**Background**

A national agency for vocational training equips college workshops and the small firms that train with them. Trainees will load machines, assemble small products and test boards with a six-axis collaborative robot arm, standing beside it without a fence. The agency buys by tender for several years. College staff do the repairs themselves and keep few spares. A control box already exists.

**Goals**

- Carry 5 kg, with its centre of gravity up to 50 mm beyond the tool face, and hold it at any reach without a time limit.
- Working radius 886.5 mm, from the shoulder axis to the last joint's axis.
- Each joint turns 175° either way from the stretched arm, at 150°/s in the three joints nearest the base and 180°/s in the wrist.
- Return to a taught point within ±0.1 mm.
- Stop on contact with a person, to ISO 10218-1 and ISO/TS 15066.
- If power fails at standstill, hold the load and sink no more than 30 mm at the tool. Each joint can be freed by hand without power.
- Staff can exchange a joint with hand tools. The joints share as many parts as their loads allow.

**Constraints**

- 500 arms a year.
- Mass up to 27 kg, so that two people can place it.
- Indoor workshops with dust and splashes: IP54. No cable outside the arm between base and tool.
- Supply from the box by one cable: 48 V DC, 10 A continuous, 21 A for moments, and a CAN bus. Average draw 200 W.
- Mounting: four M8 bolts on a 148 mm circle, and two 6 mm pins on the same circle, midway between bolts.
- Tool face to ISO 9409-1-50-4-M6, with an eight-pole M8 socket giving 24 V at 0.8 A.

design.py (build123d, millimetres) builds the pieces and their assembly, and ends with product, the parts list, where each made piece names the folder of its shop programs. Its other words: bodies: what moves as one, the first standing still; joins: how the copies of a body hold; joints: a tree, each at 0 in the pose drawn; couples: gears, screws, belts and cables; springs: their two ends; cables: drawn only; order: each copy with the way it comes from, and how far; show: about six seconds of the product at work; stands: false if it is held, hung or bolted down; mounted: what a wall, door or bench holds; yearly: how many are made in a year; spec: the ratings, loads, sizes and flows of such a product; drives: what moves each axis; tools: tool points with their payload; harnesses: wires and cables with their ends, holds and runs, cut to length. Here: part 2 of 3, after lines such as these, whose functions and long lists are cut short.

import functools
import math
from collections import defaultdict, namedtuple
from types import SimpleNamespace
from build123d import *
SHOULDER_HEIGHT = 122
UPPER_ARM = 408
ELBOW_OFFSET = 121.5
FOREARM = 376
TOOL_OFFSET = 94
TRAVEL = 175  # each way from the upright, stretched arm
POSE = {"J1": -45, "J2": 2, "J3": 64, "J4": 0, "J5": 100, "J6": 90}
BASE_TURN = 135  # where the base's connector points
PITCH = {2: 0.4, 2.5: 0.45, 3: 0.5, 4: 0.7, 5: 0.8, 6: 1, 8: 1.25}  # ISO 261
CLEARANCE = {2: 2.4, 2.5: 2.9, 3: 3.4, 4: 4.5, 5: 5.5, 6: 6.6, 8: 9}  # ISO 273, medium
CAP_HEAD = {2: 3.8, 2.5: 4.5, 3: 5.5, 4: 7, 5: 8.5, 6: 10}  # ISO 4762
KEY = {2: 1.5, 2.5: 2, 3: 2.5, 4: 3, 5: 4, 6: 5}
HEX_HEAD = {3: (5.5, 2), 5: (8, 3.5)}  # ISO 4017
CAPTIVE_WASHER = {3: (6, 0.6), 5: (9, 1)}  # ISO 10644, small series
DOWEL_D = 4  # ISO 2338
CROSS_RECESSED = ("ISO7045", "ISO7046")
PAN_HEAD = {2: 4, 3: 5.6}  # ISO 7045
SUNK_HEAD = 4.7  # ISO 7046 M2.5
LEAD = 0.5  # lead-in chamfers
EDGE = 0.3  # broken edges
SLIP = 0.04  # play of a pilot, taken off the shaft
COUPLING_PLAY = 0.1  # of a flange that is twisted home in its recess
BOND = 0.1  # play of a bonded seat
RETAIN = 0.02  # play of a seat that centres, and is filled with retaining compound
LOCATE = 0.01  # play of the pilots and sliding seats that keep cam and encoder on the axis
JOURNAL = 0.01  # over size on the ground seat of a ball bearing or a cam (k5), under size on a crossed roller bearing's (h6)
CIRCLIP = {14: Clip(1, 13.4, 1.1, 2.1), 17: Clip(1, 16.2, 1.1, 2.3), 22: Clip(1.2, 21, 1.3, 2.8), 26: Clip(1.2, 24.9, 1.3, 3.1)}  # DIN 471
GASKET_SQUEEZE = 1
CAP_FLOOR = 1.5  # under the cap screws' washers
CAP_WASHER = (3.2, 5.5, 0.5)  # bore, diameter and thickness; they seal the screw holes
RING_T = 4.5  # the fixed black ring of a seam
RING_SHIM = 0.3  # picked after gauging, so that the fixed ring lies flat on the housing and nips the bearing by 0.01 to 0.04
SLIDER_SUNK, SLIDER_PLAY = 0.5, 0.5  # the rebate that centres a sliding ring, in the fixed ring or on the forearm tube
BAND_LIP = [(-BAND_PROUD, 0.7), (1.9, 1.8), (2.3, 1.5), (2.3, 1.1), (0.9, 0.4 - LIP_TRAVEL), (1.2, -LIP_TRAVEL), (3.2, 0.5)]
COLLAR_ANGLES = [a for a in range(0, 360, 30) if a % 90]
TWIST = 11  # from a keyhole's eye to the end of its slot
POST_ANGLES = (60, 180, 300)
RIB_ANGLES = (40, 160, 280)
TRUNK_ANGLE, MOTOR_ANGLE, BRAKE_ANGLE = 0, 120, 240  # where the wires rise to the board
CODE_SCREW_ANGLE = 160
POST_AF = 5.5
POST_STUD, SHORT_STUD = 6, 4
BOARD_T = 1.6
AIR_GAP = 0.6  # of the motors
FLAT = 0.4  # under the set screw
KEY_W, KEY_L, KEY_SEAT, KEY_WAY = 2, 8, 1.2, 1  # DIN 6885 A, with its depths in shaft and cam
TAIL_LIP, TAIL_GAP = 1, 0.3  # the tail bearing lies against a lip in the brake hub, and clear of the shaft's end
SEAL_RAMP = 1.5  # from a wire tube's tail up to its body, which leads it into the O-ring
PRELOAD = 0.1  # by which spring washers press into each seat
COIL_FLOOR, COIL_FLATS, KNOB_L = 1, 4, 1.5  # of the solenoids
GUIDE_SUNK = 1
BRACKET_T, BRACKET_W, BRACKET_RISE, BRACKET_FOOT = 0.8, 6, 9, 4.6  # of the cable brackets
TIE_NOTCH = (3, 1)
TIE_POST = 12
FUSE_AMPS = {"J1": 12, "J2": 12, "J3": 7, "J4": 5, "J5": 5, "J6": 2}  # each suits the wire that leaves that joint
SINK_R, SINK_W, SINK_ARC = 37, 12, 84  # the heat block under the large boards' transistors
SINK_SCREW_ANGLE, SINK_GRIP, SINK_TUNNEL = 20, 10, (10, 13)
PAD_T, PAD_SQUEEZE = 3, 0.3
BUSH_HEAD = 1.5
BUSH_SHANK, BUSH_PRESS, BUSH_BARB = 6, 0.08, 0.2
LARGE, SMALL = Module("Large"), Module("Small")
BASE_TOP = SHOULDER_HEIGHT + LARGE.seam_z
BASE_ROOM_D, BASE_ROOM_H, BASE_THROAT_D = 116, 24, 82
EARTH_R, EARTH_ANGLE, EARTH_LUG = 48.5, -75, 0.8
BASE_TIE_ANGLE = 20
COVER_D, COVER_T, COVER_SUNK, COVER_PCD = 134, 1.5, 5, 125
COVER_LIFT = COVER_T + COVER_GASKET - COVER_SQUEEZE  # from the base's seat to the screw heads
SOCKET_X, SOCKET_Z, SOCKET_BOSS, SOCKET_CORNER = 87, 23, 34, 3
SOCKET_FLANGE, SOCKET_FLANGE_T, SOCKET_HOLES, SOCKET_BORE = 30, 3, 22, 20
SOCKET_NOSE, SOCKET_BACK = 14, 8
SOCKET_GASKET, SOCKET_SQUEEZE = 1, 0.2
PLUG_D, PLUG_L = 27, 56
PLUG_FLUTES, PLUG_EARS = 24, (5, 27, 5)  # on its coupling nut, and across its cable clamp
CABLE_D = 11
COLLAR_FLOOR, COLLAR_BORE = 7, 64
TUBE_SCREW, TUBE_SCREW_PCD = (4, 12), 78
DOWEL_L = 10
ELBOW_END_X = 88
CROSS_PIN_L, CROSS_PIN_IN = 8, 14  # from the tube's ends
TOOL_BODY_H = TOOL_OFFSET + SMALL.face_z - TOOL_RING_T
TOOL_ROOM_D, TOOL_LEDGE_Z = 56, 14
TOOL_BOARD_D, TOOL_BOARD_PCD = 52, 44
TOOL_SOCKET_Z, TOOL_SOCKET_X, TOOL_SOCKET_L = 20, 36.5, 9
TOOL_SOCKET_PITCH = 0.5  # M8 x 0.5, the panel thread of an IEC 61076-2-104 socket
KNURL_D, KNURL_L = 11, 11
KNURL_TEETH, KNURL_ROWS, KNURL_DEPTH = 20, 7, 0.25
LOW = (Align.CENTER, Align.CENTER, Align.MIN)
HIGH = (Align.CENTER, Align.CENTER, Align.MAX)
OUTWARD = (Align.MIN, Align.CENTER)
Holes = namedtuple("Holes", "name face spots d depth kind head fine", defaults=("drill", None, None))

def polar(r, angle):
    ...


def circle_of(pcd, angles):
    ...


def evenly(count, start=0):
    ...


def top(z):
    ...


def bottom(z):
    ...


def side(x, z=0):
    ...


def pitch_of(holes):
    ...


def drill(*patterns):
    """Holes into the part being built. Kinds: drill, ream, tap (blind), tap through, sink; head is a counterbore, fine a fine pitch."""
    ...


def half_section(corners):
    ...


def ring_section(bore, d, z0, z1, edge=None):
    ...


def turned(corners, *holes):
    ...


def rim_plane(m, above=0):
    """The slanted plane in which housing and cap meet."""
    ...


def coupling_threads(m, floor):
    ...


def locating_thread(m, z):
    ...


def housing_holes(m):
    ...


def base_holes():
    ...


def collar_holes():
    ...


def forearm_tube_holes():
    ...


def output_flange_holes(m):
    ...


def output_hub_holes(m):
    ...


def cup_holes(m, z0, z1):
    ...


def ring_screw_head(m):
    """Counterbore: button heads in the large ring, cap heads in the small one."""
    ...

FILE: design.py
def bearing_ring_section(m):
    floor, pilot, guide = m.bearing_z - RING_SHIM, m.bearing_d + SLIP, m.slider_bore - SLIDER_PLAY
    return [(m.ring_bore, m.ring_z, EDGE), (guide, m.ring_z, 0.1), (guide, m.track_z), (m.neck_d, m.track_z, 0.2),
            (m.neck_d, m.nose_z, EDGE), (pilot, m.nose_z, EDGE), (pilot, floor), (m.ring_bore, floor)]


def bearing_ring_holes(m):
    return [Holes("screw holes", bottom(m.ring_z), housing_holes(m)[0].spots, CLEARANCE[m.ring_screw[0]], RING_T, head=ring_screw_head(m))]


def make_bearing_ring(m):
    with BuildPart() as ring:
        revolve(half_section(bearing_ring_section(m)), Axis.Z)
        drill(*bearing_ring_holes(m))
    return ring.part


def sliding_ring_section(m):
    return ring_section(m.slider_bore, m.neck_d, m.slider_z, m.track_z)


def make_sliding_ring(m):
    return turned(sliding_ring_section(m))


def seam_band_section(m):
    """As moulded, 70 Shore A. It grips the flange and stands on the port's rim; its lip, like a V-ring's, keeps the sliding ring on the fixed ring."""
    bore, flange_back = m.recess_d - COUPLING_PLAY - m.band_stretch, m.face_z + m.flange_t
    lip = [(m.neck_d - m.band_stretch - 2 * depth, m.slider_z - away) for depth, away in BAND_LIP]
    return [(bore, m.seam_z), (lip[0][0], m.seam_z), *lip, (lip[-1][0], flange_back + 0.6), (bore, flange_back + 0.2)]


def make_seam_band(m):
    return turned(seam_band_section(m))


def tube_flange_section(m):
    back, d = m.face_z + m.tube_flange_t, m.tube_flange_d - SLIP
    return [(m.tube_bore, m.face_z), (d, m.face_z, EDGE), (d, back, LEAD), (m.tube_d + BOND, back, EDGE), (m.tube_d + BOND, m.face_z + 1), (m.tube_bore, m.face_z + 1)]


def tube_flange_holes(m):
    d = m.tube_screw[0]
    return [Holes("screw holes", bottom(m.face_z), circle_of(m.tube_pcd, evenly(4, 45)), CLEARANCE[d], m.tube_flange_t, head=(CAP_HEAD[d] + 0.5, d + 0.2))]


def make_tube_flange(m):
    with BuildPart() as flange:
        revolve(half_section(tube_flange_section(m)), Axis.Z)
        drill(*tube_flange_holes(m))
    return flange.part


def wire_tube_section(m, stock=0):
    """Its ground tail slides in the tail bearing and carries the output encoder's ring."""
    root, shoulder, tail = m.face_z + 1, m.tail_z - TAIL_GAP, m.tail_d - LOCATE + 2 * stock
    return [(m.tube_bore, root, EDGE), (m.tube_d, root, EDGE), (m.tube_d, shoulder - SEAL_RAMP), (tail, shoulder), (tail, m.tube_end, 0.2 + stock), (m.tube_bore, m.tube_end, 0.2)]


def make_wire_tube(m):
    return turned(wire_tube_section(m))


def wire_bush_section(m):
    bore, shank, pitch = m.bush_bore, m.tube_bore + BUSH_PRESS, BUSH_SHANK / 3
    barbs = [corner for z in (-2 * pitch, -pitch) for corner in ((shank + 2 * BUSH_BARB, z - 2 * BUSH_BARB), (shank, z))]
    return [(bore, -BUSH_SHANK), (shank - 0.4, -BUSH_SHANK), *barbs, (shank, 0), (m.tube_d + 0.6, 0), (m.tube_d + 0.6, BUSH_HEAD, EDGE), (bore + 0.2, BUSH_HEAD, 0.7)]


def make_wire_bush(m):
    return turned(wire_bush_section(m))


# ================================================================ motor side of a module
def front_plate_section(m):
    lip, back, boss, seat = m.journal_d + 2, m.front_ball_z + m.ball_w, m.ball_d + 8, m.ball_d + RETAIN
    return [(lip, m.plate_z), (m.spline_d - LOCATE, m.plate_z), (m.spline_d - LOCATE, m.web_z, LEAD), (boss, m.web_z, 1), (boss, back, LEAD),
            (seat, back, LEAD), (seat, m.front_ball_z), (m.seal_d, m.front_ball_z, EDGE), (m.seal_d, m.seal_z), (lip, m.seal_z)]


def spline_holes(m, z, depth):
    return Holes("gear screw holes", bottom(z), circle_of(m.spline_pcd, evenly(m.spline_count)), CLEARANCE[m.spline_screw[0]], depth)


def front_plate_holes(m):
    return [spline_holes(m, m.plate_z, m.web_z - m.plate_z)]


def make_front_plate(m):
    with BuildPart() as plate:
        revolve(half_section(front_plate_section(m)), Axis.Z)
        drill(*front_plate_holes(m))
    return plate.part


def rotor_shaft_section(m, stock=0):
    nose, tail = m.cam_z - CIRCLIP[m.shaft_end_d].groove_w - 1.5, m.tail_z - TAIL_GAP
    cam, journal, hub = (d + 2 * stock for d in (m.shaft_end_d + JOURNAL, m.journal_d + JOURNAL, m.tail_ball_d))
    shoulder, seat = m.journal_d + 2.6, m.rotor_bore - SLIP
    return [(m.shaft_bore, nose), (cam, nose, EDGE), (cam, m.cam_back), (journal, m.cam_back, 0.2), (journal, m.rotor_z - 2), (shoulder, m.rotor_z - 2), (shoulder, m.rotor_z - 1.2),
            (m.rotor_bore + 3, m.rotor_z - 1.2), (m.rotor_bore + 3, m.rotor_z), (seat, m.rotor_z), (seat, m.rotor_back, LEAD), (shoulder, m.rotor_back), (shoulder, m.rear_ball_z),
            (journal, m.rear_ball_z), (journal, m.brake_z, 0.2), (hub, m.brake_z), (hub, tail, EDGE), (m.shaft_bore, tail)]


def clip_groove(d, z):
    """For a circlip whose back is at z: floor diameter, from, to."""
    return CIRCLIP[d].groove_d, z - CIRCLIP[d].groove_w, z


def make_rotor_shaft(m):
    floor, z0, z1 = clip_groove(m.shaft_end_d, m.cam_z)
    with BuildPart() as shaft:
        revolve(half_section(rotor_shaft_section(m)), Axis.Z)
        revolve(half_section(ring_section(floor, m.journal_d, z0, z1)), Axis.Z, mode=Mode.SUBTRACT)
        with BuildSketch(side(m.shaft_end_d / 2 - KEY_SEAT, m.key_z)):
            SlotOverall(KEY_L, KEY_W)
        extrude(amount=KEY_W, mode=Mode.SUBTRACT)
        with Locations(side(m.tail_ball_d / 2 - FLAT, m.set_screw_z)):
            Box(m.set_screw[0], m.tail_ball_d, 2 * FLAT, align=LOW, mode=Mode.SUBTRACT)
    return shaft.part


def carrier_section(m):
    lip, floor, pilot_z, boss = m.ball_d - 6, m.rear_ball_z + m.ball_w + m.wave_h, m.seat_z - m.carrier_pilot, m.ball_d + 8
    seat, pilot = m.ball_d + LOCATE, m.stator_d + SLIP - LOCATE
    return [(seat, m.rear_ball_z, LEAD), (boss, m.rear_ball_z, EDGE), (boss, pilot_z), (pilot, pilot_z, EDGE), (pilot, m.seat_z), (m.carrier_d, m.seat_z, EDGE),
            (m.carrier_d, m.carrier_back, EDGE), (lip, m.carrier_back), (lip, floor), (seat, floor)]


def brake_plane(m):
    """The carrier's back, with X along the brake pin."""
    return top(m.carrier_back).rotated((0, 0, BRAKE_ANGLE))


def carrier_holes(m):
    face, thin = top(m.carrier_back), m.carrier_back - m.seat_z
    thick = thin + m.carrier_pilot
    sink = circle_of(2 * SINK_R, (MOTOR_ANGLE - SINK_SCREW_ANGLE, MOTOR_ANGLE + SINK_SCREW_ANGLE)) if m is LARGE else []
    return [Holes("screw holes", face, circle_of(2 * m.post_r, RIB_ANGLES), CLEARANCE[m.carrier_screw[0]], thin),
            Holes("post threads", face, circle_of(2 * m.post_r, POST_ANGLES), 3, thin, "tap through"),
            Holes("spacer threads", face, circle_of(2 * m.spacer_r, POST_ANGLES) + [(m.tie_post_r, 0)] + sink, 3, thick, "tap through"),
            Holes("pin guide threads", brake_plane(m), pin_guide_holes(m)[0].spots, m.guide_screw[0], thick, "tap through")]


def carrier_slots(m):
    """Open slots for the wires: angle, radius of the round end's centre, width."""
    return [(TRUNK_ANGLE, m.notch_r + m.notch_w / 2, m.notch_w), (MOTOR_ANGLE, m.lead_r, m.notch_w / 2 + 1)]


def open_slots(slots, z, reach):
    with BuildSketch(top(z)) as sketch:
        for angle, r, width in slots:
            with Locations(Rot(0, 0, angle) * Pos(r + reach / 2, 0)):
                SlotCenterToCenter(reach, width)
    return sketch.sketch


def make_carrier(m):
    with BuildPart() as carrier:
        revolve(half_section(carrier_section(m)), Axis.Z)
        extrude(open_slots(carrier_slots(m), m.carrier_back, m.carrier_d / 2), amount=m.seat_z - m.carrier_pilot - m.carrier_back, mode=Mode.SUBTRACT)
        extrude(brake_plane(m) * pin_guide_plan(m), amount=-GUIDE_SUNK, mode=Mode.SUBTRACT)
        drill(*carrier_holes(m))
    return carrier.part


def heat_block_plan():
    with BuildSketch() as plan:
        with BuildLine(mode=Mode.PRIVATE):
            middle = CenterArc((0, 0), SINK_R, -SINK_ARC / 2, SINK_ARC)
        SlotArc(middle, SINK_W)
    return plan.sketch


def heat_block_height():
    return LARGE.spacer - PAD_T + PAD_SQUEEZE


def heat_block_holes():
    height = heat_block_height()
    return Holes("screw holes", top(height), circle_of(2 * SINK_R, (-SINK_SCREW_ANGLE, SINK_SCREW_ANGLE)), CLEARANCE[3], height, head=(CAP_HEAD[3] + 0.5, height - SINK_GRIP))


def make_heat_block():  # leads the bridges' 4.5 W into the carrier, and arches over the motor's leads
    with BuildPart() as block:
        extrude(heat_block_plan(), amount=heat_block_height())
        with Locations((SINK_R, 0)):
            Box(2 * SINK_W, *SINK_TUNNEL, align=LOW, mode=Mode.SUBTRACT)
        drill(heat_block_holes())
    return block.part


def make_gap_pad():  # soft, filled to 3 W/m K, adhesive on the block's side
    with BuildPart() as pad:
        extrude(heat_block_plan(), amount=PAD_T)
    return pad.part


# ================================================================ brake
def brake_hub_section(m):
    """One bore takes the shaft's tail and the tail bearing."""
    bore, seat, step_z, lip = m.tail_ball_d + RETAIN, m.star_bore - 0.3, m.brake_nose_z, m.tail_ball_d - 1.8
    return [(bore, m.brake_z, 0.2), (m.brake_d, m.brake_z, EDGE), (m.brake_d, m.lining_z), (seat, m.lining_z), (seat, step_z), (m.brake_nose_d, step_z), (m.brake_nose_d, m.brake_back, EDGE),
            (lip, m.brake_back, 0.2), (lip, m.tail_back), (bore, m.tail_back)]


def brake_clip_groove(m):
    return clip_groove(m.brake_nose_d, m.clip_z + CIRCLIP[m.brake_nose_d].t)


def brake_hub_holes(m):
    return [Holes("set screw thread", side(m.brake_d / 2, m.set_screw_z), [(0, 0)], m.set_screw[0], (m.brake_d - m.tail_ball_d) / 2 + 0.5, "tap through")]


def make_brake_hub(m):
    floor, z0, z1 = brake_clip_groove(m)
    with BuildPart() as hub:
        revolve(half_section(brake_hub_section(m)), Axis.Z)
        revolve(half_section(ring_section(floor, m.brake_d, z0, z1)), Axis.Z, mode=Mode.SUBTRACT)
        with BuildSketch(top(m.brake_nose_z)):  # two flats turn the clamp ring
            with PolarLocations(m.brake_flats / 2, 2):
                Rectangle(m.brake_d, m.brake_d, align=OUTWARD)
        extrude(amount=m.spacer, mode=Mode.SUBTRACT)
        drill(*brake_hub_holes(m))
    return hub.part


def make_brake_ring(m):  # its tips stay sharp, so that they don't throw the pin out
    with BuildPart() as ring:
        with BuildSketch(top(m.star_z)) as outline:
            Circle(m.star_root_d / 2)
            with PolarLocations(0, m.star_teeth, BRAKE_ANGLE + 180 / m.star_teeth):
                Rectangle(m.star_d, m.tooth_w, align=OUTWARD)
            Circle(m.star_d / 2, mode=Mode.INTERSECT)
            corners = lambda d: [v for v in outline.vertices() if abs(v.Y) > 0.1 and abs(math.hypot(v.X, v.Y) - d / 2) < 0.01]
            fillet(corners(m.star_root_d), m.star_t / 2)
            fillet(corners(m.star_d), 0.15)
            Circle(m.star_bore / 2, mode=Mode.SUBTRACT)
        extrude(amount=m.star_t)
    return ring.part


def make_clamp_ring(m):
    with BuildPart() as ring:
        with BuildSketch(top(m.clamp_z)):
            Circle(m.brake_d / 2)
            with BuildSketch(mode=Mode.SUBTRACT) as bore:
                Circle((m.brake_nose_d + 0.3) / 2)
                Rectangle(m.brake_flats + 0.2, m.brake_d, mode=Mode.INTERSECT)
                fillet(bore.vertices(), 0.5)
        extrude(amount=m.clamp_t)
    return ring.part


def pin_guide_plan(m, wider=0):
    with BuildSketch() as plan:
        with Locations((m.guide_r, 0)):
            SlotOverall(m.guide_l + wider, m.guide_w + wider, rotation=90)
    return plan.sketch


def pin_guide_holes(m):
    ends = [(m.guide_r, way * (m.guide_l - m.guide_w) / 2) for way in (-1, 1)]
    return [Holes("screw holes", top(m.guide_foot), ends, CLEARANCE[m.guide_screw[0]], m.guide_foot + GUIDE_SUNK),
            Holes("solenoid thread", side(m.coil_r, m.pin_h), [(0, 0)], m.nose_thread, m.guide_w, "tap through", fine=m.nose_pitch)]


def make_pin_guide(m):  # sunk in the carrier like a key, it holds the solenoid's nose right beside the teeth
    with BuildPart() as guide:
        extrude(top(-GUIDE_SUNK) * pin_guide_plan(m, -SLIP), amount=GUIDE_SUNK + m.guide_h)
        with BuildSketch(top(m.guide_foot)):
            with Locations((m.guide_r, 0)), PolarLocations(m.guide_eye / 2, 2, 90):
                Rectangle(m.guide_l, m.guide_l, align=OUTWARD)
        extrude(amount=m.guide_h, mode=Mode.SUBTRACT)
        drill(*pin_guide_holes(m))
    return guide.part


# ================================================================ boards
def board_slots(m):
    wires = [(TRUNK_ANGLE, m.notch_r + m.notch_w / 2, m.notch_w), (MOTOR_ANGLE, m.lead_r + 8, m.notch_w / 2 + 3), (BRAKE_ANGLE, m.brake_slot_r, 6)]
    return wires + [(angle, m.post_r, 8) for angle in POST_ANGLES]


def board_holes(m):
    return [Holes("screw holes", top(BOARD_T), circle_of(2 * m.spacer_r, POST_ANGLES), 3.2, BOARD_T), Holes("tube hole", top(BOARD_T), [(0, 0)], m.tail_d + 3, BOARD_T)]


def make_drive_board(m):
    with BuildPart() as board:
        Cylinder(m.board_d / 2, BOARD_T, align=LOW)
        extrude(open_slots(board_slots(m), 0, m.board_d / 2), amount=BOARD_T, mode=Mode.SUBTRACT)
        drill(*board_holes(m))
    return board.part


def bracket_plan(m, longer=0):
    """A strip with the screw hole at the origin and a waist for the cable tie."""
    tie = m.tie_x - longer
    with BuildSketch() as plan:
        Circle(BRACKET_W / 2)
        Rectangle(TIE_NOTCH[0] - tie, BRACKET_W, align=(Align.MAX, Align.CENTER))
        with Locations((tie, 0)), GridLocations(0, BRACKET_W, 1, 2):
            Rectangle(TIE_NOTCH[0], 2 * TIE_NOTCH[1], mode=Mode.SUBTRACT)
        fillet([v for v in plan.vertices() if v.X < -BRACKET_W], 0.4)
        Circle(3.2 / 2, mode=Mode.SUBTRACT)
    return plan.sketch


def make_cable_bracket(m):
    t, end, riser = BRACKET_T, m.tie_x - BRACKET_W, -BRACKET_FOOT
    with BuildPart() as bracket:
        with BuildSketch(Plane.XZ) as profile:
            Polygon((BRACKET_W, 0), (BRACKET_W, t), (riser + t, t), (riser + t, BRACKET_RISE + t), (end, BRACKET_RISE + t), (end, BRACKET_RISE), (riser, BRACKET_RISE), (riser, 0), align=None)
            corners = lambda *heights: [v for v in profile.vertices() if abs(v.X - riser - t / 2) < t and any(abs(v.Y - z) < 0.01 for z in heights)]
            fillet(corners(t, BRACKET_RISE), t)
            fillet(corners(0, BRACKET_RISE + t), 2 * t)
        extrude(amount=BRACKET_W, both=True)
        extrude(bracket_plan(m), amount=2 * BRACKET_RISE, mode=Mode.INTERSECT)
    return bracket.part


def tool_board_holes():
    return [Holes("screw holes", top(BOARD_T), circle_of(TOOL_BOARD_PCD, (90, 270)), 2.7, BOARD_T)]


def make_tool_board():
    with BuildPart() as board:
        Cylinder(TOOL_BOARD_D / 2, BOARD_T, align=LOW)
        drill(*tool_board_holes())
    return board.part


# ================================================================ bought units
# teeth, balls, rollers, windings and contacts are left out, and the gear's cam and cup are round
def make_roller_ring(m, outer):
    race = (m.inner_shoulder_d + m.ring_bore) / 2
    return turned(ring_section(*((race + 0.4, m.bearing_d) if outer else (m.bearing_bore, race - 0.4)), m.bearing_z, m.bearing_back, LEAD))


def make_bearing_shim(m):
    return turned(ring_section(m.ring_bore, m.bearing_d - 0.5, m.bearing_z - RING_SHIM, m.bearing_z))


def make_circular_spline(m):
    return turned(ring_section(m.cup_d + 0.6, m.spline_d, m.spline_z, m.plate_z, EDGE), spline_holes(m, m.spline_z, m.spline_w))


def make_flexspline(m):
    floor, mouth, inside = m.cup_z + m.boss_t, m.plate_z - 0.5, m.cup_d - 1.2
    return turned([(m.boss_bore, m.cup_z), (m.boss_d, m.cup_z, EDGE), (m.boss_d, floor - 0.6), (m.cup_d, floor - 0.6, LEAD), (m.cup_d, mouth), (inside, mouth), (inside, floor), (m.boss_bore, floor, EDGE)],
                  cup_holes(m, m.cup_z, floor))


def make_wave_generator(m):
    d = m.cup_d - 1.6
    with BuildPart() as cam:
        revolve(half_section([(m.shaft_end_d, m.cam_z), (m.cam_hub_d, m.cam_z, EDGE), (m.cam_hub_d, m.spline_z), (d, m.spline_z, LEAD), (d, m.cam_back, EDGE), (m.shaft_end_d, m.cam_back, 0.2)]), Axis.Z)
        with BuildSketch(top(m.cam_z)):
            Rectangle(m.shaft_end_d / 2 + KEY_WAY, KEY_W, align=OUTWARD)
        extrude(amount=m.cam_back - m.cam_z, mode=Mode.SUBTRACT)
    return cam.part


def make_cam_key():
    with BuildPart() as key:
        with BuildSketch():
            SlotOverall(KEY_L, KEY_W)
        extrude(amount=KEY_W)
        chamfer(key.edges().filter_by(Plane.XY), 0.2)
    return key.part


def make_dowel(length):
    return turned([(0, 0), (DOWEL_D, 0, 0.1 * DOWEL_D), (DOWEL_D, length, 0.1 * DOWEL_D), (0, length)])


def make_stator(m):
    back, outer, inner = m.stack_z + m.stack, m.stator_d - 2 * m.stator_rim, m.stator_bore + 2.6
    with BuildPart() as stator:
        revolve(half_section([(inner, m.stack_z - m.winding, 1), (outer, m.stack_z - m.winding, 1), (outer, m.stack_z), (m.stator_d, m.stack_z), (m.stator_d, back), (outer, back),
                              (outer, m.winding_back, 1), (inner, m.winding_back, 1), (inner, back), (m.stator_bore, back), (m.stator_bore, m.stack_z), (inner, m.stack_z)]), Axis.Z)
        with Locations(top(m.stack_z)), PolarLocations(m.stator_bore / 2, 18):
            Box(2.4, 1.2, m.stack, align=LOW, mode=Mode.SUBTRACT)
    return stator.part


def make_rotor(m):
    return turned(ring_section(m.rotor_bore, m.stator_bore - 2 * AIR_GAP, m.rotor_z, m.rotor_back, EDGE))


def make_ball_ring(m, outer):
    return turned(ring_section(*((m.ball_inner_d + 0.4, m.ball_d) if outer else (m.journal_d, m.ball_inner_d)), 0, m.ball_w, EDGE))


def make_tail_ring(m, outer):  # the bearing's two seals keep the gear's grease from brake and board
    return turned(ring_section(*((m.tail_inner_d + 0.4, m.tail_ball_d) if outer else (m.tail_d, m.tail_inner_d)), m.tail_z, m.tail_back, 0.1))


def make_shaft_seal(m):
    z, back = m.seal_z, m.seal_z + m.seal_w
    return turned([(m.journal_d, z + 0.6), (m.journal_d + 1.6, z + 0.6), (m.journal_d + 2.4, back - 1), (m.seal_d - 2, back - 1), (m.seal_d - 2, z), (m.seal_d, z, EDGE), (m.seal_d, back),
                   (m.journal_d + 1, back), (m.journal_d, z + 1.2)])


def make_circlip(d):
    size = CIRCLIP[d]
    r = size.groove_d / 2
    with BuildPart() as clip:
        with BuildSketch():
            with Locations((0, 0.2 * size.b)):
                Circle(r + 0.8 * size.b)
            with Locations((-3.2, -r - 1.2), (3.2, -r - 1.2)):
                Circle(1.8)
                Circle(0.8, mode=Mode.SUBTRACT)
            Circle(r, mode=Mode.SUBTRACT)
            Rectangle(3, 2 * r, align=(Align.CENTER, Align.MAX), mode=Mode.SUBTRACT)
        extrude(amount=size.t)
    return clip.part


def make_wave_washer(bore, d, fitted, t=0.3, waves=3):
    swing = (fitted - t) / 2 + PRELOAD
    wave = lambda r: Edge.make_spline([(*polar(r, a), (fitted - t) / 2 + swing * math.cos(math.radians(waves * a))) for a in evenly(8 * waves)], periodic=True)
    with BuildPart() as washer:
        extrude(Face.make_surface_from_curves(wave(bore / 2), wave(d / 2)), amount=t, dir=(0, 0, 1))
    return washer.part


def make_brake_spring(m):  # its nested turns are drawn as one
    return make_wave_washer(m.brake_nose_d + 0.6, m.brake_d - 0.4, m.pinch_h, m.pinch_turns * m.pinch_t, m.pinch_waves)


def make_brake_lining(m):
    return turned(ring_section(m.star_bore, m.brake_d, 0, m.lining_t))


def make_brake_shim(m):
    return turned(ring_section(m.brake_nose_d + 0.1, m.shim_d, m.clip_z - m.shim_t, m.clip_z))


def solenoid_nose(m):
    """From its shoulder to its tip, along the pin."""
    return m.coil_r, m.coil_r - m.guide_w


def make_solenoid(m):  # it hangs by its threaded nose alone, clear of the carrier, and the pin touches nothing but the solenoid's own bore
    shoulder, tip = solenoid_nose(m)
    floor, room, rod = m.coil_end - COIL_FLOOR, m.pin_d - 0.6, m.rod_d + 0.3
    with BuildPart() as frame:
        revolve(half_section([(m.pin_d, tip), (m.nose_thread, tip, LEAD), (m.nose_thread, shoulder), (m.coil_d, shoulder, EDGE), (m.coil_d, m.coil_end, EDGE),
                              (rod, m.coil_end), (rod, floor), (room, floor), (room, m.pin_end), (m.pin_d, m.pin_end)]), Axis.Z)
        with BuildSketch(top(m.coil_end)):  # spanner flats
            with PolarLocations(m.coil_d / 2 - 0.5, 2, 90):
                Rectangle(m.coil_d, m.coil_d, align=OUTWARD)
        extrude(amount=-COIL_FLATS, mode=Mode.SUBTRACT)
    return frame.part


def make_brake_pin(m):  # with the cap off, a pull on the knob of its rod frees the joint without power
    d, knob_d, knob = m.pin_d - SLIP, m.pin_d + 1, m.coil_end + m.stroke
    return turned([(0, m.pin_r), (d, m.pin_r, 0.1), (d, m.pin_end), (m.rod_d, m.pin_end), (m.rod_d, knob), (knob_d, knob), (knob_d, knob + KNOB_L, EDGE), (0, knob + KNOB_L)])


def make_pin_spring(m):
    return turned(ring_section(m.rod_d + 0.4, m.pin_d - 0.9, 0, m.pin_spring_l))


def make_motor_code_ring(m):
    return turned(ring_section(m.brake_nose_d + SLIP, m.code_d, brake_clip_groove(m)[2] + 0.3, m.brake_back, 0.2))


def code_ring_thread(m):
    return Holes("set screw thread", side(m.tail_d / 2 + 3, m.tube_end - 2), [(0, 0)], 3, 3.5, "tap through")


def make_output_code_ring(m):  # its sleeve stands on the tail bearing's inner ring, which sets the reading gap
    hub, back = m.tail_d + 6, m.code_z + 1.5
    return turned([(m.tail_d, m.tail_back, 0.1), (m.tail_inner_d, m.tail_back), (m.tail_inner_d, m.code_z), (m.code_d, m.code_z), (m.code_d, back), (hub, back), (hub, m.tube_end, EDGE),
                   (m.tail_d, m.tube_end)], code_ring_thread(m))


def make_chip(size):
    with BuildPart() as chip:
        Box(*size, align=LOW)
    return chip.part


def make_o_ring(bore, cord):
    with BuildPart() as ring:
        Torus((bore + cord) / 2, cord / 2)
    return ring.part


def make_cap_washer():
    bore, d, t = CAP_WASHER
    return turned(ring_section(bore, d, 0, t))


def make_post(length, stud=POST_STUD):
    with BuildPart() as post:
        with BuildSketch():
            RegularPolygon(POST_AF / 2, 6, major_radius=False)
        extrude(amount=length)
        Cylinder(1.5, stud, align=HIGH)
        drill(Holes("thread", top(length), [(0, 0)], 3, POST_STUD))
    return post.part


def socket_holes():
    return base_holes()[-1]._replace(face=top(SOCKET_FLANGE_T), d=CLEARANCE[3], depth=SOCKET_FLANGE_T, kind="drill")


def make_base_socket():
    with BuildPart() as socket:
        with BuildSketch():
            RectangleRounded(SOCKET_FLANGE, SOCKET_FLANGE, 3)
        extrude(amount=SOCKET_FLANGE_T)
        Cylinder(SOCKET_BORE / 2 + 1, SOCKET_FLANGE_T + SOCKET_NOSE, align=LOW)
        Cylinder(SOCKET_BORE / 2 - 0.25, SOCKET_BACK, align=HIGH)
        drill(socket_holes())
    return socket.part


def make_socket_gasket():
    with BuildPart() as gasket:
        with BuildSketch():
            RectangleRounded(SOCKET_FLANGE, SOCKET_FLANGE, 3)
            Circle(SOCKET_BORE / 2, mode=Mode.SUBTRACT)
        extrude(amount=SOCKET_GASKET)
        drill(socket_holes())
    return gasket.part


def make_base_plug():
    mouth, nose = SOCKET_FLANGE_T + 4, SOCKET_FLANGE_T + SOCKET_NOSE
    with BuildPart() as plug:
        revolve(half_section([(0, nose), (SOCKET_BORE + 2, nose), (SOCKET_BORE + 2, mouth), (PLUG_D, mouth, 1), (PLUG_D, nose + 3, 1), (PLUG_D - 5, nose + 3), (PLUG_D - 7, PLUG_L - 16),
                              (PLUG_D - 7, PLUG_L - 6), (CABLE_D + 4, PLUG_L), (0, PLUG_L)]), Axis.Z)
        with BuildSketch(top(PLUG_L - 16)):
            RegularPolygon(PLUG_D / 2 - 1, 6)
        extrude(amount=8)
        with Locations(top(mouth)), PolarLocations(PLUG_D / 2 + 0.5, PLUG_FLUTES):
            Cylinder(1, SOCKET_NOSE, align=LOW, mode=Mode.SUBTRACT)
        with Locations(top(PLUG_L)):
            Box(*PLUG_EARS, align=HIGH)
        thick, span, length = PLUG_EARS
        with Locations(side(thick / 2, PLUG_L - length / 2)), GridLocations(0, span - PAN_HEAD[2] - 0.5, 1, 2):
            add(make_screw("ISO7045", 2, thick + 1))
    return plug.part


def make_tool_socket():  # with its own panel seal
    return turned([(0, -TOOL_SOCKET_L), (8, -TOOL_SOCKET_L, LEAD), (8, 0), (KNURL_D - 1, 0), (KNURL_D - 1, 1.5), (8, 1.5), (8, 8.5, LEAD), (0, 8.5)])


def make_tool_socket_cover():
    root, rise = KNURL_D - 2 * KNURL_DEPTH, (KNURL_L - 1.4) / (KNURL_ROWS + 1)
    half_w, half_l = 0.47 * math.pi * root / KNURL_TEETH, 0.94 * rise
    with BuildPart() as diamond:
        with BuildSketch(side(root / 2 - 0.1)):
            Polygon((half_l, 0), (0, half_w), (-half_l, 0), (0, -half_w), align=None)
        extrude(amount=KNURL_DEPTH + 0.1, taper=55)
    with BuildPart() as cover:
        revolve(half_section([(8, 0), (root, 0, EDGE), (root, KNURL_L, 0.8), (0, KNURL_L), (0, 8), (8, 8)]), Axis.Z)
        with Locations(*[Rot(0, 0, row * 180 / KNURL_TEETH) * Pos(0, 0, 0.4 + (row + 1) * rise) for row in range(KNURL_ROWS)]), PolarLocations(0, KNURL_TEETH):
            add(diamond.part)
    return cover.part


def make_screw(standard, d, length):
    tip = [(0, -length), (d, -length, 0.12 * d)]
    (washer_d, washer_t), pan = CAPTIVE_WASHER.get(d, (0, 0)), PAN_HEAD.get(d, 0)
    head = {"ISO4762": [(d, 0), (CAP_HEAD[d], 0), (CAP_HEAD[d], d, 0.1 * d), (0, d)],
            "ISO7380": [(d, 0), (1.9 * d, 0), (1.9 * d, 0.1 * d), (1.5 * d, 0.35 * d), (d, 0.55 * d), (0, 0.55 * d)],
            "ISO7045": [(d, 0), (pan, 0), (pan, 0.36 * d), (0.85 * pan, 0.62 * d), (0.6 * pan, 0.8 * d), (0, 0.8 * d)],
            "ISO7046": [(d, (d - SUNK_HEAD) / 2), (SUNK_HEAD, 0), (0, 0)],
            "ISO10644": [(d, 0), (washer_d, 0), (washer_d, washer_t), (0, washer_t)]}.get(standard, [(d, 0), (0, 0)])
    crown = top(head[-1][1])
    with BuildPart() as screw:
        revolve(half_section(tip + head), Axis.Z)
        if standard in CROSS_RECESSED:
            with BuildPart(mode=Mode.SUBTRACT), Locations(crown):
                with PolarLocations(0, 2, angular_range=180):
                    Box(d, 0.22 * d, d, align=HIGH)
                Cone(0.2 * d, 0.48 * d, 0.5 * d, align=HIGH, mode=Mode.INTERSECT)
        else:
            with BuildSketch(crown):
                across = {"ISO10644": HEX_HEAD.get(d, (0,))[0], "ISO4762": KEY[d], "ISO4026": d / 2}.get(standard, KEY[d] - 0.5)
                RegularPolygon(across / 2, 6, major_radius=False)
            if standard == "ISO10644":
                extrude(amount=HEX_HEAD[d][1])
            else:
                extrude(amount=-0.4 * d, mode=Mode.SUBTRACT)
    return screw.part


# ================================================================ where the links stand
def on_port(m, module):
    """The floor of a module's side port; X points to the locating notch."""
    return module * side(m.floor_x).location


def under_flange(m, output):
    """The module whose side port lies on this output flange."""
    return output * Pos(0, 0, m.face_z) * side(m.floor_x).location.inverse()

def spin(angle):
    return Rot(0, 0, angle)


AT, OUT = {}, {}  # each module's housing, and its output side
BASE_AT = spin(BASE_TURN)
OUT["J1"] = BASE_AT * Pos(0, 0, SHOULDER_HEIGHT) * spin(180)
AT["J1"] = OUT["J1"] * spin(180 + POSE["J1"])
OUT["J2"] = on_port(LARGE, AT["J1"]) * Pos(0, 0, -LARGE.face_z)
AT["J2"] = OUT["J2"] * spin(POSE["J2"])
AT["J3"] = AT["J2"] * Pos(UPPER_ARM, 0, 0) * spin(180)
OUT["J3"] = AT["J3"] * spin(POSE["J3"])
ELBOW_AT = OUT["J3"] * Pos(0, 0, -ELBOW_OFFSET) * spin(180)
AT["J4"] = ELBOW_AT * Pos(FOREARM, 0, 0) * Rot(0, 180, 0)
OUT["J4"] = AT["J4"] * spin(POSE["J4"])
AT["J5"] = under_flange(SMALL, OUT["J4"])
OUT["J5"] = AT["J5"] * spin(POSE["J5"])
AT["J6"] = under_flange(SMALL, OUT["J5"])
OUT["J6"] = AT["J6"] * spin(POSE["J6"])
TOOL_AT = OUT["J6"] * Pos(0, 0, -TOOL_OFFSET) * spin(180)
SIZE = {"J1": LARGE, "J2": LARGE, "J3": LARGE, "J4": SMALL, "J5": SMALL, "J6": SMALL}


# ================================================================ bill of materials
ORANGE, BLACK = "#e8700f paint", "#1b1b1d anodised aluminium"
AL, CAST, STEEL = "aluminium 6061-T6", "aluminium A356", "free-cutting steel 11SMnPb30"
PIECES = {}


def made(name, material, finish, **more):
    PIECES[name] = {"folder": name.lower().replace(" ", "_"), "material": material, "finish": finish, **more}


def bought(name, sold_as, material, finish, grams, **more):
    PIECES[name] = {"bought": sold_as, "material": material, "finish": finish, "grams": grams, **more}


def thread(d, z0, z1, male, pitch=None):
    return {"male": male, "d": d, "pitch": pitch or PITCH[d], "from": [0, 0, z0], "to": [0, 0, z1]}


def threads_of(h):
    return [{"male": False, "d": h.d, "pitch": pitch_of(h), "from": list(h.face.from_local_coords((*s, 0))), "to": list(h.face.from_local_coords((*s, -h.depth)))} for s in h.spots]


def pillar(name, length, stud=POST_STUD):
    bought(name, f"nickel-plated hexagon pillar M3, {length} long, stud {stud}", "brass", "nickel", round(0.22 * length, 1),
           threads=[thread(3, 0, -stud, True), thread(3, length, length - POST_STUD, False)])


def list_module(m):
    n, size = m.name, lambda large, small: large if m is LARGE else small
    made(f"{n} housing", CAST, ORANGE)
    made(f"{n} cap", "PC-ABS", "#1d1d1f plastic")
    made(f"{n} cap gasket", "foam", "black rubber")
    made(f"{n} output flange", "aluminium 7075-T6", BLACK)
    made(f"{n} output hub", "steel C45", "steel")
    made(f"{n} cup ring", "steel C45", "steel")
    made(f"{n} bearing ring", "steel C45", "#1b1b1d blackened steel")
    made(f"{n} sliding ring", "acetal (POM)", "black plastic")
    made(f"{n} seam band", "rubber NBR", "black rubber")
    made(f"{n} tube flange", AL, "aluminium")
    made(f"{n} wire tube", "stainless steel 304", "stainless steel")
    made(f"{n} wire bush", "TPU", "#e6e2d6 plastic")
    made(f"{n} front plate", STEEL, "blackened steel")
    made(f"{n} rotor shaft", "steel C45", "steel")
    made(f"{n} carrier", AL, "aluminium")
    made(f"{n} brake hub", STEEL, "blackened steel")
    made(f"{n} brake ring", "wear steel 450 HB", "blackened steel")
    made(f"{n} clamp ring", "wear steel 450 HB", "blackened steel")
    made(f"{n} pin guide", "steel C45", "blackened steel")
    made(f"{n} cable bracket", "stainless steel 304", "stainless steel")
    made(f"{n} drive board", "FR4", "green")
    gear = f"strain wave reducer, high-torque cup component set {m.gear_size}, {m.ratio} to 1, rigid hub bored {m.shaft_end_d} H6 with keyway {KEY_W}, {size(133, 13.5)} N m average, {size(207, 34)} N m peak"
    bought(f"{n} circular spline", gear, "cast iron", "grey steel", size(210, 45))
    bought(f"{n} flexspline", gear, "alloy steel", "bright steel", size(55, 18))
    bought(f"{n} wave generator", gear, "bearing steel", "bright steel", size(126, 27))
    rollers = f"crossed roller bearing {m.bearing_bore} x {m.bearing_d} x {m.bearing_w}, sealed, {size(24.3, 6.5)} kN"
    bought(f"{n} output bearing outer ring", rollers, "bearing steel", "bright steel", size(170, 38))
    bought(f"{n} output bearing inner ring", rollers, "bearing steel", "bright steel", size(140, 34))
    bought(f"{n} bearing shim", f"precision shim ring for a {m.bearing_d} bore, {m.ring_bore} inside, steel, graded 0.1 to 0.55 in steps of 0.025", "spring steel", "steel", size(3, 1))
    motor = f"frameless servo motor {m.stator_d} x {m.stack}, bore {m.rotor_bore}, 48 V, " + size("parallel winding, 2.4 N m, 15 A, 3200 rpm", "0.42 N m, 4.4 A, 3800 rpm")
    bought(f"{n} stator", motor, "laminated silicon steel", "copper", size(464, 114))
    bought(f"{n} rotor", motor, "steel ring with neodymium magnets", "nickel", size(191, 49))
    for ring in ("inner", "outer"):
        PIECES[f"{n} rotor bearing {ring} ring"] = {"bought": f"BEARING {m.ball}"}
        bought(f"{n} tail bearing {ring} ring", f"sealed ball bearing {m.tail_ball}-2RS, {m.tail_d} x {m.tail_ball_d} x {m.tail_w}", "bearing steel", "bright steel", size(1.8, 1))
    PIECES[f"{n} tube seal"] = {"bought": f"ORING {m.tube_d}x{m.seal_cord}"}
    bought(f"{n} shaft seal", f"rotary shaft seal {m.journal_d} x {m.seal_d} x {m.seal_w}, nbr", "rubber NBR", "black rubber", size(3, 1.3))
    for use, d in (("cam", m.shaft_end_d), ("brake", m.brake_nose_d)):
        bought(f"{n} {use} circlip", f"shaft circlip DIN 471 {d} x {CIRCLIP[d].t}", "spring steel", "blackened steel", round(d * d / 330, 1), flexible=True)
    bought(f"{n} bearing wave washer", f"wave spring washer for bearing {m.ball}, {size(60, 35)} N", "spring steel", "steel", size(0.5, 0.3), flexible=True)
    bought(f"{n} brake spring", f"nested wave spring {m.brake_nose_d} x {m.brake_d}, {m.pinch_turns} turns of {m.pinch_t}, free {m.pinch_free}, {m.pinch_newtons} N at {m.pinch_h}",
           "spring steel", "steel", size(2.4, 0.5), flexible=True)
    bought(f"{n} brake lining", f"friction washer for slip hubs {m.star_bore} x {m.brake_d} x {m.lining_t}, dry, friction 0.35", "phenolic friction lining", "#5a4630 plastic", size(0.8, 0.2))
    bought(f"{n} brake shim", f"shim ring {m.brake_nose_d} x {m.shim_d} x {m.shim_t}, steel, DIN 988" + size(", or thinner ones stacked, picked from 0.5 to 1.3 in all", ""), "spring steel", "steel", size(4.2, 0.9))
    solenoid = (f"spring-extended tubular locking solenoid with through rod and threaded nose, 12 V, {m.coil_ohms} ohm, holds at {size(0.7, 0.35)} W, pulls in overdriven at {m.pull_amps} A for 40 ms, "
                f"pin {m.pin_d}, stroke {m.stroke}, spring {m.pin_newtons} N")
    bought(f"{n} brake solenoid", solenoid, "zinc steel", "zinc steel", size(20, 8), threads=[thread(m.nose_thread, *solenoid_nose(m), True, m.nose_pitch)])
    bought(f"{n} brake pin", solenoid, "hardened steel", "bright steel", size(2, 0.9))
    bought(f"{n} brake pin spring", solenoid, "spring steel", "steel", size(0.04, 0.015), flexible=True)
    bought(f"{n} motor encoder ring", f"magnetic encoder ring {m.code_d}, bore {m.brake_nose_d}, axial nonius tracks", "steel", "dark grey steel", size(8, 2.2))
    bought(f"{n} output encoder ring", f"magnetic encoder ring {m.code_d} with hub, bore {m.tail_d}, absolute 19 bit", "aluminium", BLACK, size(7, 3), threads=threads_of(code_ring_thread(m)))
    pillar(f"{n} board spacer", m.spacer)
    pillar(f"{n} cap post", m.post, m.post_stud)


list_module(LARGE)
list_module(SMALL)
made("Heat block", AL, "aluminium")
made("Gap pad", "silicone", "#8fa3b5 rubber")
made("Base", CAST, "#161618 paint")
made("Base cover", "aluminium 5052-H32", BLACK)
made("Base gasket", "foam", "black rubber")
made("Collar", AL, BLACK)
made("Upper tube", AL, ORANGE)
made("Elbow", CAST, ORANGE)
made("Forearm tube", AL, ORANGE)
made("Forearm end", AL, BLACK)
made("Tool ring", AL, BLACK)
made("Tool body", AL, BLACK)
made("Tool board", "FR4", "green")
pillar("Tie post", TIE_POST, SHORT_STUD)
bought("Cap washer", f"flat sealing washer {' x '.join(map(str, CAP_WASHER))}, nylon", "nylon (PA66)", "black plastic", 0.01)
bought("Cam key", f"parallel key DIN6885 A {KEY_W} x {KEY_W} x {KEY_L}, steel C45", "steel C45", "steel", 0.2)
PIECES["Collar dowel"] = {"bought": f"ISO2338 {DOWEL_D}x{DOWEL_L}"}
PIECES["Cross pin"] = {"bought": f"ISO2338 {DOWEL_D}x{CROSS_PIN_L}", "finish": ORANGE}  # flush, and touched in with the tube's paint
for amps in sorted(set(FUSE_AMPS.values())):
    bought(f"Fuse {amps} A", f"surface-mount fuse 2410, slow, {amps} A, 63 V", "ceramic", "white plastic", 0.1)
bought("Encoder reader", "off-axis magnetic encoder chip, absolute, 5 x 5", "epoxy", "black plastic", 0.1)
bought("Base socket", "circular connector, square flange socket, 5 pins, 250 V, 25 A", "zinc", "nickel", 32,
       threads=[thread(SOCKET_BORE + 2, SOCKET_FLANGE_T + SOCKET_NOSE, SOCKET_FLANGE_T + 2, True, 1)])
bought("Socket gasket", f"flange gasket {SOCKET_FLANGE} x {SOCKET_FLANGE} x {SOCKET_GASKET}", "rubber CR", "black rubber", 0.7)
bought("Base plug", "circular cable plug, 5 contacts, 11 mm cable, 250 V, 25 A", "zinc", "nickel", 60,
       threads=[thread(SOCKET_BORE + 2, SOCKET_FLANGE_T + 4, SOCKET_FLANGE_T + SOCKET_NOSE, False, 1)])
bought("Tool socket", "circular connector M8 A, 8 pins, panel, front mount M8 x 0.5, with leads, 30 V, 1.5 A", "brass", "nickel", 5,
       threads=[thread(8, 0, -TOOL_SOCKET_L, True, TOOL_SOCKET_PITCH), thread(8, 8.5, 1.5, True, 1)])
bought("Tool socket cover", "knurled protective cap M8 x 1", "brass", "nickel", 4, threads=[thread(8, 0, 8, False, 1)])


# ================================================================ copies, bodies, joins and order
PLACES, BODIES, SCREWS = defaultdict(list), defaultdict(list), {}
JOINS, JOINTS, COUPLES, DRIVES, SPRINGS, ORDER, CLOSING = [], [], [], [], [], [], []
LINKS = ["base", "shoulder", "upper arm", "forearm", "wrist 1", "wrist 2", "tool end"]
AXES = {"J1": "base turn", "J2": "shoulder", "J3": "elbow", "J4": "wrist 1", "J5": "wrist 2", "J6": "wrist 3"}
FLIP = Rot(180, 0, 0)


def point(place, x=0, y=0, z=0):
    return [round(v, 4) for v in (place * Pos(x, y, z)).position]


def way(place, x=0, y=0, z=1):
    return [round(v, 6) for v in (place * Pos(x, y, z)).position - place.position]


def put(piece, body, *places):
    """Places copies of a piece on a body, and gives their names."""
    first = len(PLACES[piece]) + 1
    PLACES[piece] += places
    names = [f"{piece}-{first + k}" for k in range(len(places))]
    BODIES[body] += names
    return names


def step(names, direction, travel):
    return {"put": names, "from": direction, "travel": travel}


def group(name, steps, direction, travel):
    return [{"group": name, "steps": steps}, step(["@" + name], direction, travel)]


def join(first, second, how):
    JOINS.extend([a, second[0], how] for a in first)


def screws(standard, size, body, place, holes, lift=0, travel=70):
    """One screw in each of the holes, seated on the face or in the counterbore; gives the step that drives them.
    Cap screws are class 12.9. All that clamp metal, and the set screws, go in with thread locker, which also seals the gear room's through holes."""
    d, length = size
    kind = {"ISO4762": "Cap screw", "ISO7380": "Button screw", "ISO7045": "Pan screw", "ISO7046": "Countersunk screw", "ISO10644": "Coupling screw", "ISO4026": "Set screw"}[standard]
    name = f"{kind} M{d}x{length}"
    PIECES[name], SCREWS[name] = {"bought": f"{standard} M{d}x{length}", "finish": "zinc steel" if standard in CROSS_RECESSED else "blackened steel"}, (standard, d, length)
    if standard == "ISO10644":
        bought(name, f"hexagon head screw M{d}x{length} with captive washer, ISO 10644, class 8.8", "steel", "blackened steel", {3: 1.1, 5: 4}[d], threads=[thread(d, 0, -length, True)])
    if standard == "ISO7046":
        bought(name, f"countersunk screw M{d}x{length} with cross recess, ISO 7046, class 8.8", "steel", "zinc steel", 0.45, threads=[thread(d, (d - SUNK_HEAD) / 2, -length, True)])
    face = place * holes.face.location * Pos(0, 0, lift - (holes.head[1] if holes.head else 0))
    return step(put(name, body, *[face * Pos(*spot) for spot in holes.spots]), way(face), travel)


def coupling_screws(m, body, floor):
    return screws("ISO10644", m.coupling_screw, body, floor, coupling_threads(m, top(0)), m.flange_t, 20)


def locating_screw(m, body, floor):
    return screws("ISO4762", m.locating_screw, body, floor, locating_thread(m, 0), -COUPLING_PLAY / 2, 12)


def collar_screws(floor):
    """Each comes in from the side, along the tube, and drops into its counterbore."""
    names = screws("ISO4762", (5, 20), "upper arm", floor, collar_holes()[0])["put"]
    return [{"put": [name], "path": [way(floor, z=45), way(floor, *polar(80, angle), 0)]} for name, angle in zip(names, COLLAR_ANGLES)]


def couple(m, name, body, floor, sense, flange):
    """A keyhole coupling: the group comes along the axis and is twisted home; locating screw and band follow."""
    # the coupling screws stand a turn loose until after the twist, and are tightened with the sliding ring pushed back; the order puts both in their last places
    ORDER.append({**step(["@" + name], way(floor, z=sense), 30), "turn": {"at": point(floor), "axis": way(floor), "angle": -sense * TWIST}})
    ORDER.append(locating_screw(m, body, floor))
    band = put(f"{m.name} seam band", body, floor * Pos(0, 0, -m.face_z))
    ORDER.append({"put": band, "in_place": "opened"})
    join(band, flange, "press")  # stretched on by hand, and held by its own tension


def heat_path(body, module):
    place = module * spin(MOTOR_ANGLE) * Pos(0, 0, LARGE.carrier_back)
    block, pad = put("Heat block", body, place), put("Gap pad", body, place * Pos(0, 0, heat_block_height()))
    join(pad, block, "glue")
    return [step(block, way(place), 50), screws("ISO4762", (3, 16), body, place, heat_block_holes()), step(pad, way(place), 30)]


def build_module(j):
    """Everything in one joint module. J1 and J2 stand on their outputs; the others carry theirs."""
    m, at, out, k = SIZE[j], AT[j], OUT[j], int(j[1])
    case, output = (LINKS[k], LINKS[k - 1]) if k <= 2 else (LINKS[k - 1], LINKS[k])
    spinner, slipper, bolt = f"{j} rotor", f"{j} brake ring", f"{j} brake pin"
    back, front, across = way(at), way(at, z=-1), way(at, -1, 0, 0)
    own = lambda piece, body, *places: put(f"{m.name} {piece}", body, *places)
    length, shaft_at = m.cap_z - m.face_z, at * spin(180)

    housing, stator, carrier = own("housing", case, at), own("stator", case, at), own("carrier", case, at)
    shaft, rotor, cam = own("rotor shaft", spinner, shaft_at), own("rotor", spinner, at), own("wave generator", spinner, shaft_at)
    key = put("Cam key", spinner, shaft_at * side(m.shaft_end_d / 2 - KEY_SEAT, m.key_z).location)
    seats = [at * Pos(0, 0, z) for z in (m.front_ball_z, m.rear_ball_z)]
    inner, outer = own("rotor bearing inner ring", spinner, *seats), own("rotor bearing outer ring", case, *seats)
    plate, seal = own("front plate", case, at), own("shaft seal", case, at)
    cartridge = [{"put": shaft}, step(rotor, back, 60), step([inner[0], outer[0]], front, 40), step([inner[1], outer[1]], back, 40),
                 *group(f"{j} front plate", [{"put": plate}, step(seal, back, 20)], front, 50),
                 step(key, across, 10), step(cam, front, 30), step(own("cam circlip", spinner, at * Pos(0, 0, m.cam_z) * FLIP), front, 10)]

    # the gear is meshed on the bench, in view: the circular spline goes over the slack cup, and the cam enters last while it is turned;
    # a dial on the cup must show two equal swings a turn. A mandrel in the shaft's bore then carries gear and rotor into the housing
    cup, cup_ring = own("flexspline", output, out), own("cup ring", output, out)
    gear = [{"put": cup}, step(cup_ring, back, 40), step(own("circular spline", case, at), back, 20), *group(f"{j} rotor cartridge", cartridge, back, 30)]
    race = own("output bearing inner ring", output, out) + own("output bearing outer ring", case, at)
    output_set = [{"put": own("output hub", output, out)}, step(race, front, 30), step(own("tube seal", output, out * Pos(0, 0, m.cup_z - 0.55 * m.seal_cord)), back, 10)]

    flange, tube_flange, tube = own("output flange", output, out), own("tube flange", output, out), own("wire tube", output, out)
    bushes = own("wire bush", output, out * Pos(0, 0, m.face_z) * FLIP, out * Pos(0, 0, m.tube_end))
    brake_hub, clamp, code = own("brake hub", spinner, shaft_at), own("clamp ring", spinner, at), own("motor encoder ring", spinner, at)
    tail = own("tail bearing outer ring", spinner, at) + own("tail bearing inner ring", output, out)
    star, pinch = own("brake ring", slipper, at), own("brake spring", spinner, at * Pos(0, 0, m.pinch_z))
    linings = own("brake lining", slipper, *[at * Pos(0, 0, z) for z in (m.lining_z, m.star_z + m.star_t)])
    brake = [{"put": brake_hub}, step(tail, front, 30), *group(f"{j} lined ring", [{"put": star}, step(linings[:1], front, 10), step(linings[1:], back, 10)], back, 20),
             step(clamp, back, 20), step(pinch, back, 20), step(own("brake shim", spinner, at), back, 20), step(own("brake circlip", spinner, at * Pos(0, 0, m.clip_z)), back, 10), step(code, back, 20)]
    set_screw = screws("ISO4026", m.set_screw, spinner, shaft_at, brake_hub_holes(m)[0], m.set_screw[1] - FLAT - (m.brake_d - m.tail_ball_d) / 2, 12)

    coil_at = at * brake_plane(m).location
    pin_at = coil_at * side(0, m.pin_h).location
    solenoid = own("brake solenoid", case, pin_at) + own("brake pin", bolt, pin_at) + own("brake pin spring", case, pin_at * Pos(0, 0, m.pin_end))
    catch = [{"put": own("pin guide", case, coil_at)}, step(solenoid, way(pin_at), 15)]  # screwed in with thread locker
    board_at = at * Pos(0, 0, m.board_z)
    board = own("drive board", case, board_at)
    readers = put("Encoder reader", case, board_at * Pos(0, m.reader_r) * FLIP, board_at * Pos(-m.reader_r, 0, BOARD_T))
    fuse = put(f"Fuse {FUSE_AMPS[j]} A", case, board_at * Pos(*m.fuse_spot) * FLIP)
    bracket_at = board_at * spin(POST_ANGLES[2]) * Pos(m.spacer_r, 0, BOARD_T)
    bracket, fixings = own("cable bracket", case, bracket_at), board_holes(m)[0]
    tie_post = put("Tie post", case, at * Pos(m.tie_post_r, 0, m.carrier_back))
    standing = lambda r: [at * Pos(*spot, m.carrier_back) for spot in circle_of(2 * r, POST_ANGLES)]

    steps = [{"put": housing}, step(stator, back, 90), *group(f"{j} gear", gear, front, length), screws("ISO4762", m.spline_screw, case, at, spline_holes(m, m.spline_z, 0)),
             *group(f"{j} output set", output_set, front, 30), screws("ISO4762", m.cup_screw, output, out, output_hub_holes(m)[1]),
             step(own("bearing shim", case, at), front, 10), step(own("bearing ring", case, at), front, 20), screws("ISO7380" if m is LARGE else "ISO4762", m.ring_screw, case, at, bearing_ring_holes(m)[0]),
             step(own("sliding ring", output, out), front, 20), step(flange, front, 20), screws("ISO4762", m.flange_screw, output, out, output_flange_holes(m)[0]),
             step(own("bearing wave washer", case, seats[1] * Pos(0, 0, m.ball_w)), back, 50),
             step(carrier, back, 50), screws("ISO4762", m.carrier_screw, case, at, carrier_holes(m)[0]),
             *group(f"{j} brake", brake, back, 40), set_screw,
             *group(f"{j} wire tube", [{"put": tube_flange}, step(tube, back, 20), step(bushes[:1], front, 20)], front, length),
             screws("ISO7045", m.tube_screw, output, out, tube_flange_holes(m)[0]),
             *group(f"{j} catch", catch, back, 50), screws("ISO4762", m.guide_screw, case, coil_at, pin_guide_holes(m)[0]),
             *(heat_path(case, at) if m is LARGE else []),
             step(own("board spacer", case, *standing(m.spacer_r)), back, 50), step(own("cap post", case, *standing(m.post_r)), back, 50), step(tie_post, back, 50),
             *group(f"{j} board", [{"put": board}, step(readers[:1] + fuse, front, 10), step(readers[1:], back, 10)], back, 40),
             screws("ISO7045", (3, 6), case, board_at, fixings._replace(spots=fixings.spots[:2])),
             step(own("output encoder ring", output, at * spin(CODE_SCREW_ANGLE)), back, 30), screws("ISO4026", (3, 3), output, at * spin(CODE_SCREW_ANGLE), code_ring_thread(m), travel=6),
             step(bushes[1:], back, 30), step(bracket, back, 30), screws("ISO7045", (3, 6), case, board_at, fixings._replace(spots=fixings.spots[2:]), BRACKET_T)]
    if j not in ("J2", "J3"):
        steps.append(coupling_screws(m, case, on_port(m, at)))
    ORDER.append({"group": j, "steps": steps})

    wells = Holes("cap screws", top(m.carrier_back + m.post + CAP_FLOOR), circle_of(2 * m.post_r, POST_ANGLES), 3, 0)
    washers = put("Cap washer", case, *[at * wells.face.location * Pos(*spot) for spot in wells.spots])
    CLOSING.extend([step(own("cap gasket", case, at * rim_plane(m, -GASKET_SQUEEZE / 2).location), back, 60), step(own("cap", case, at), back, 60), step(washers, back, 20), screws("ISO4762", (3, 6), case, at, wells, CAP_WASHER[2], 20)])

    for pair in ((stator, housing), (rotor, shaft), (brake_hub, shaft), (tail[:1], brake_hub), (code, brake_hub), (linings, star), (tube, tube_flange), (cup_ring, cup)):
        join(*pair, "glue")
    join(outer[:1], plate, "glue")  # the front bearing takes the cam's thrust both ways; the rear one floats against its wave washer
    for pair in ((inner, shaft), (cam, shaft), (seal, plate), (bushes, tube)):
        join(*pair, "press")
    join(readers + fuse, board, "solder")

    hinge = {"type": "hinge", "at": point(at), "axis": back}
    # no hard stops: the controller keeps to the range, and keeps the arm clear of itself and of what it stands on
    JOINTS.append({"name": AXES[j], "on": LINKS[k - 1], "moves": LINKS[k], **hinge, "range": [-TRAVEL - POSE[j], TRAVEL - POSE[j]]})
    JOINTS.append({"name": spinner, "on": case, "moves": spinner, **hinge})
    JOINTS.append({"name": slipper, "on": spinner, "moves": slipper, **hinge, "holds_by": clamp + linings[1:]})  # the toothed ring is only pinched, and slips when the pin catches it at speed
    # drawn released: only the coil's current holds the pin back, and without it the spring sets the pin
    JOINTS.append({"name": bolt, "type": "slide", "on": case, "moves": bolt, "at": point(pin_at, z=m.coil_r), "axis": way(pin_at, z=-1), "range": [0, m.stroke], "holds_by": solenoid[:2]})
    SPRINGS.append({"copy": solenoid[2], "from": [bolt, point(pin_at, z=m.pin_end)], "to": [case, point(pin_at, z=m.pin_end + m.pin_spring_l)]})
    COUPLES.append({"follows": spinner, "drive": AXES[j], "ratio": m.ratio if k <= 2 else -m.ratio, "between": cam + cup, "unit": True})
    rated, peak, speed = (133, 207, 150) if m is LARGE else (13.5, 34, 180)
    DRIVES.append({"joint": AXES[j], "by": stator + rotor, "rated": rated, "peak": peak, "speed": speed, "brake": True})
    return SimpleNamespace(housing=housing[0], flange=flange, board=board[0], stator=stator[0], solenoid=solenoid[0], tie_post=tie_post[0], bracket=(bracket[0], bracket_at), last=steps[-1]["put"][-1])


UNIT = {}

# base
BASE_FLOOR = BASE_AT * Pos(0, 0, BASE_TOP - LARGE.recess) * spin(180)
SOCKET_AT = BASE_AT * side(SOCKET_X + SOCKET_GASKET - SOCKET_SQUEEZE, SOCKET_Z).location
COVER_AT = BASE_AT * Pos(0, 0, COVER_SUNK - COVER_LIFT)
BASE_BRACKET_AT = BASE_AT * bottom(BASE_ROOM_H).location * spin(BASE_TIE_ANGLE) * Pos(EARTH_R, 0)
base_bracket = put("Large cable bracket", "base", BASE_BRACKET_AT)
ORDER += [{"put": put("Base", "base", BASE_AT)}, step(put("Socket gasket", "base", SOCKET_AT * Pos(0, 0, SOCKET_SQUEEZE / 2 - SOCKET_GASKET)), way(SOCKET_AT), 20),
          step(put("Base socket", "base", SOCKET_AT), way(SOCKET_AT), 20), screws("ISO4762", (3, 8), "base", SOCKET_AT, socket_holes()),
          screws("ISO4762", (4, 8), "base", BASE_AT, base_holes()[4], EARTH_LUG), step(base_bracket, [0, 0, -1], 30), screws("ISO4762", (3, 6), "base", BASE_AT, base_holes()[5], BRACKET_T),
          coupling_screws(LARGE, "base", BASE_FLOOR)]

# shoulder
UNIT["J1"] = build_module("J1")
couple(LARGE, "J1", "base", BASE_FLOOR, 1, UNIT["J1"].flange)
UNIT["J2"] = build_module("J2")
couple(LARGE, "J2", "shoulder", on_port(LARGE, AT["J1"]), 1, UNIT["J2"].flange)

# upper arm
ROOT, HEAD = on_port(LARGE, AT["J2"]), on_port(LARGE, AT["J3"])
collars, upper_tube = put("Collar", "upper arm", ROOT, HEAD), put("Upper tube", "upper arm", ROOT * Pos(0, 0, COLLAR_FLOOR))
join(collars, upper_tube, "glue")
link = [{"put": upper_tube}]
for collar, end in zip(collars, (ROOT, HEAD)):
    dowel = put("Collar dowel", "upper arm", end * Pos(TUBE_SCREW_PCD / 2, 0, COLLAR_FLOOR - DOWEL_L / 2))
    join(dowel, upper_tube, "press")
    link += [step(dowel, way(end, z=-1), 15), step([collar], way(end, z=-1), 40), screws("ISO4762", TUBE_SCREW, "upper arm", end, collar_holes()[2], travel=30)]
ORDER += [*group("upper arm", link, way(ROOT), 20),
          locating_screw(LARGE, "upper arm", ROOT), *collar_screws(ROOT)]
UNIT["J3"] = build_module("J3")
ORDER += [step(["@J3"], way(ROOT), 20), locating_screw(LARGE, "upper arm", HEAD), *collar_screws(HEAD)]

# forearm
ELBOW_FLOOR, WRIST_FLOOR = OUT["J3"] * Pos(0, 0, LARGE.face_z), on_port(SMALL, AT["J4"])
ALONG = way(ELBOW_AT, 1, 0, 0)
elbow, forearm_tube = put("Elbow", "forearm", ELBOW_AT), put("Forearm tube", "forearm", ELBOW_AT * side(ELBOW_END_X).location)
forearm_end = put("Forearm end", "forearm", WRIST_FLOOR)
join(elbow + forearm_end, forearm_tube, "glue")
CROSS_PINS = [ELBOW_AT * side(ELBOW_END_X).location * hole.face.location * Pos(0, 0, -CROSS_PIN_L) for hole in forearm_tube_holes()]
cross_pins = put("Cross pin", "forearm", *CROSS_PINS)
join(cross_pins[:2], elbow, "press")
join(cross_pins[2:], forearm_end, "press")
join(cross_pins, forearm_tube, "glue")
ORDER.append({"group": "forearm", "steps": [{"put": elbow}, step(forearm_tube, ALONG, 40), step(put("Small sliding ring", "forearm", WRIST_FLOOR * Pos(0, 0, -SMALL.face_z)), ALONG, 20),
                                             step(forearm_end, ALONG, 50), *[step([pin], way(place), 15) for pin, place in zip(cross_pins, CROSS_PINS)], coupling_screws(LARGE, "forearm", ELBOW_FLOOR)]})
couple(LARGE, "forearm", "forearm", ELBOW_FLOOR, -1, UNIT["J3"].flange)

# wrist
UNIT["J4"] = build_module("J4")
couple(SMALL, "J4", "forearm", WRIST_FLOOR, -1, forearm_end)
UNIT["J5"] = build_module("J5")
couple(SMALL, "J5", "wrist 1", on_port(SMALL, AT["J5"]), -1, UNIT["J4"].flange)
UNIT["J6"] = build_module("J6")
couple(SMALL, "J6", "wrist 2", on_port(SMALL, AT["J6"]), -1, UNIT["J5"].flange)

# tool end
INWARD = way(TOOL_AT)
TOOL_BOARD_AT, TOOL_RING_AT = TOOL_AT * Pos(0, 0, TOOL_LEDGE_Z), TOOL_AT * Pos(0, 0, TOOL_BODY_H) * spin(180)
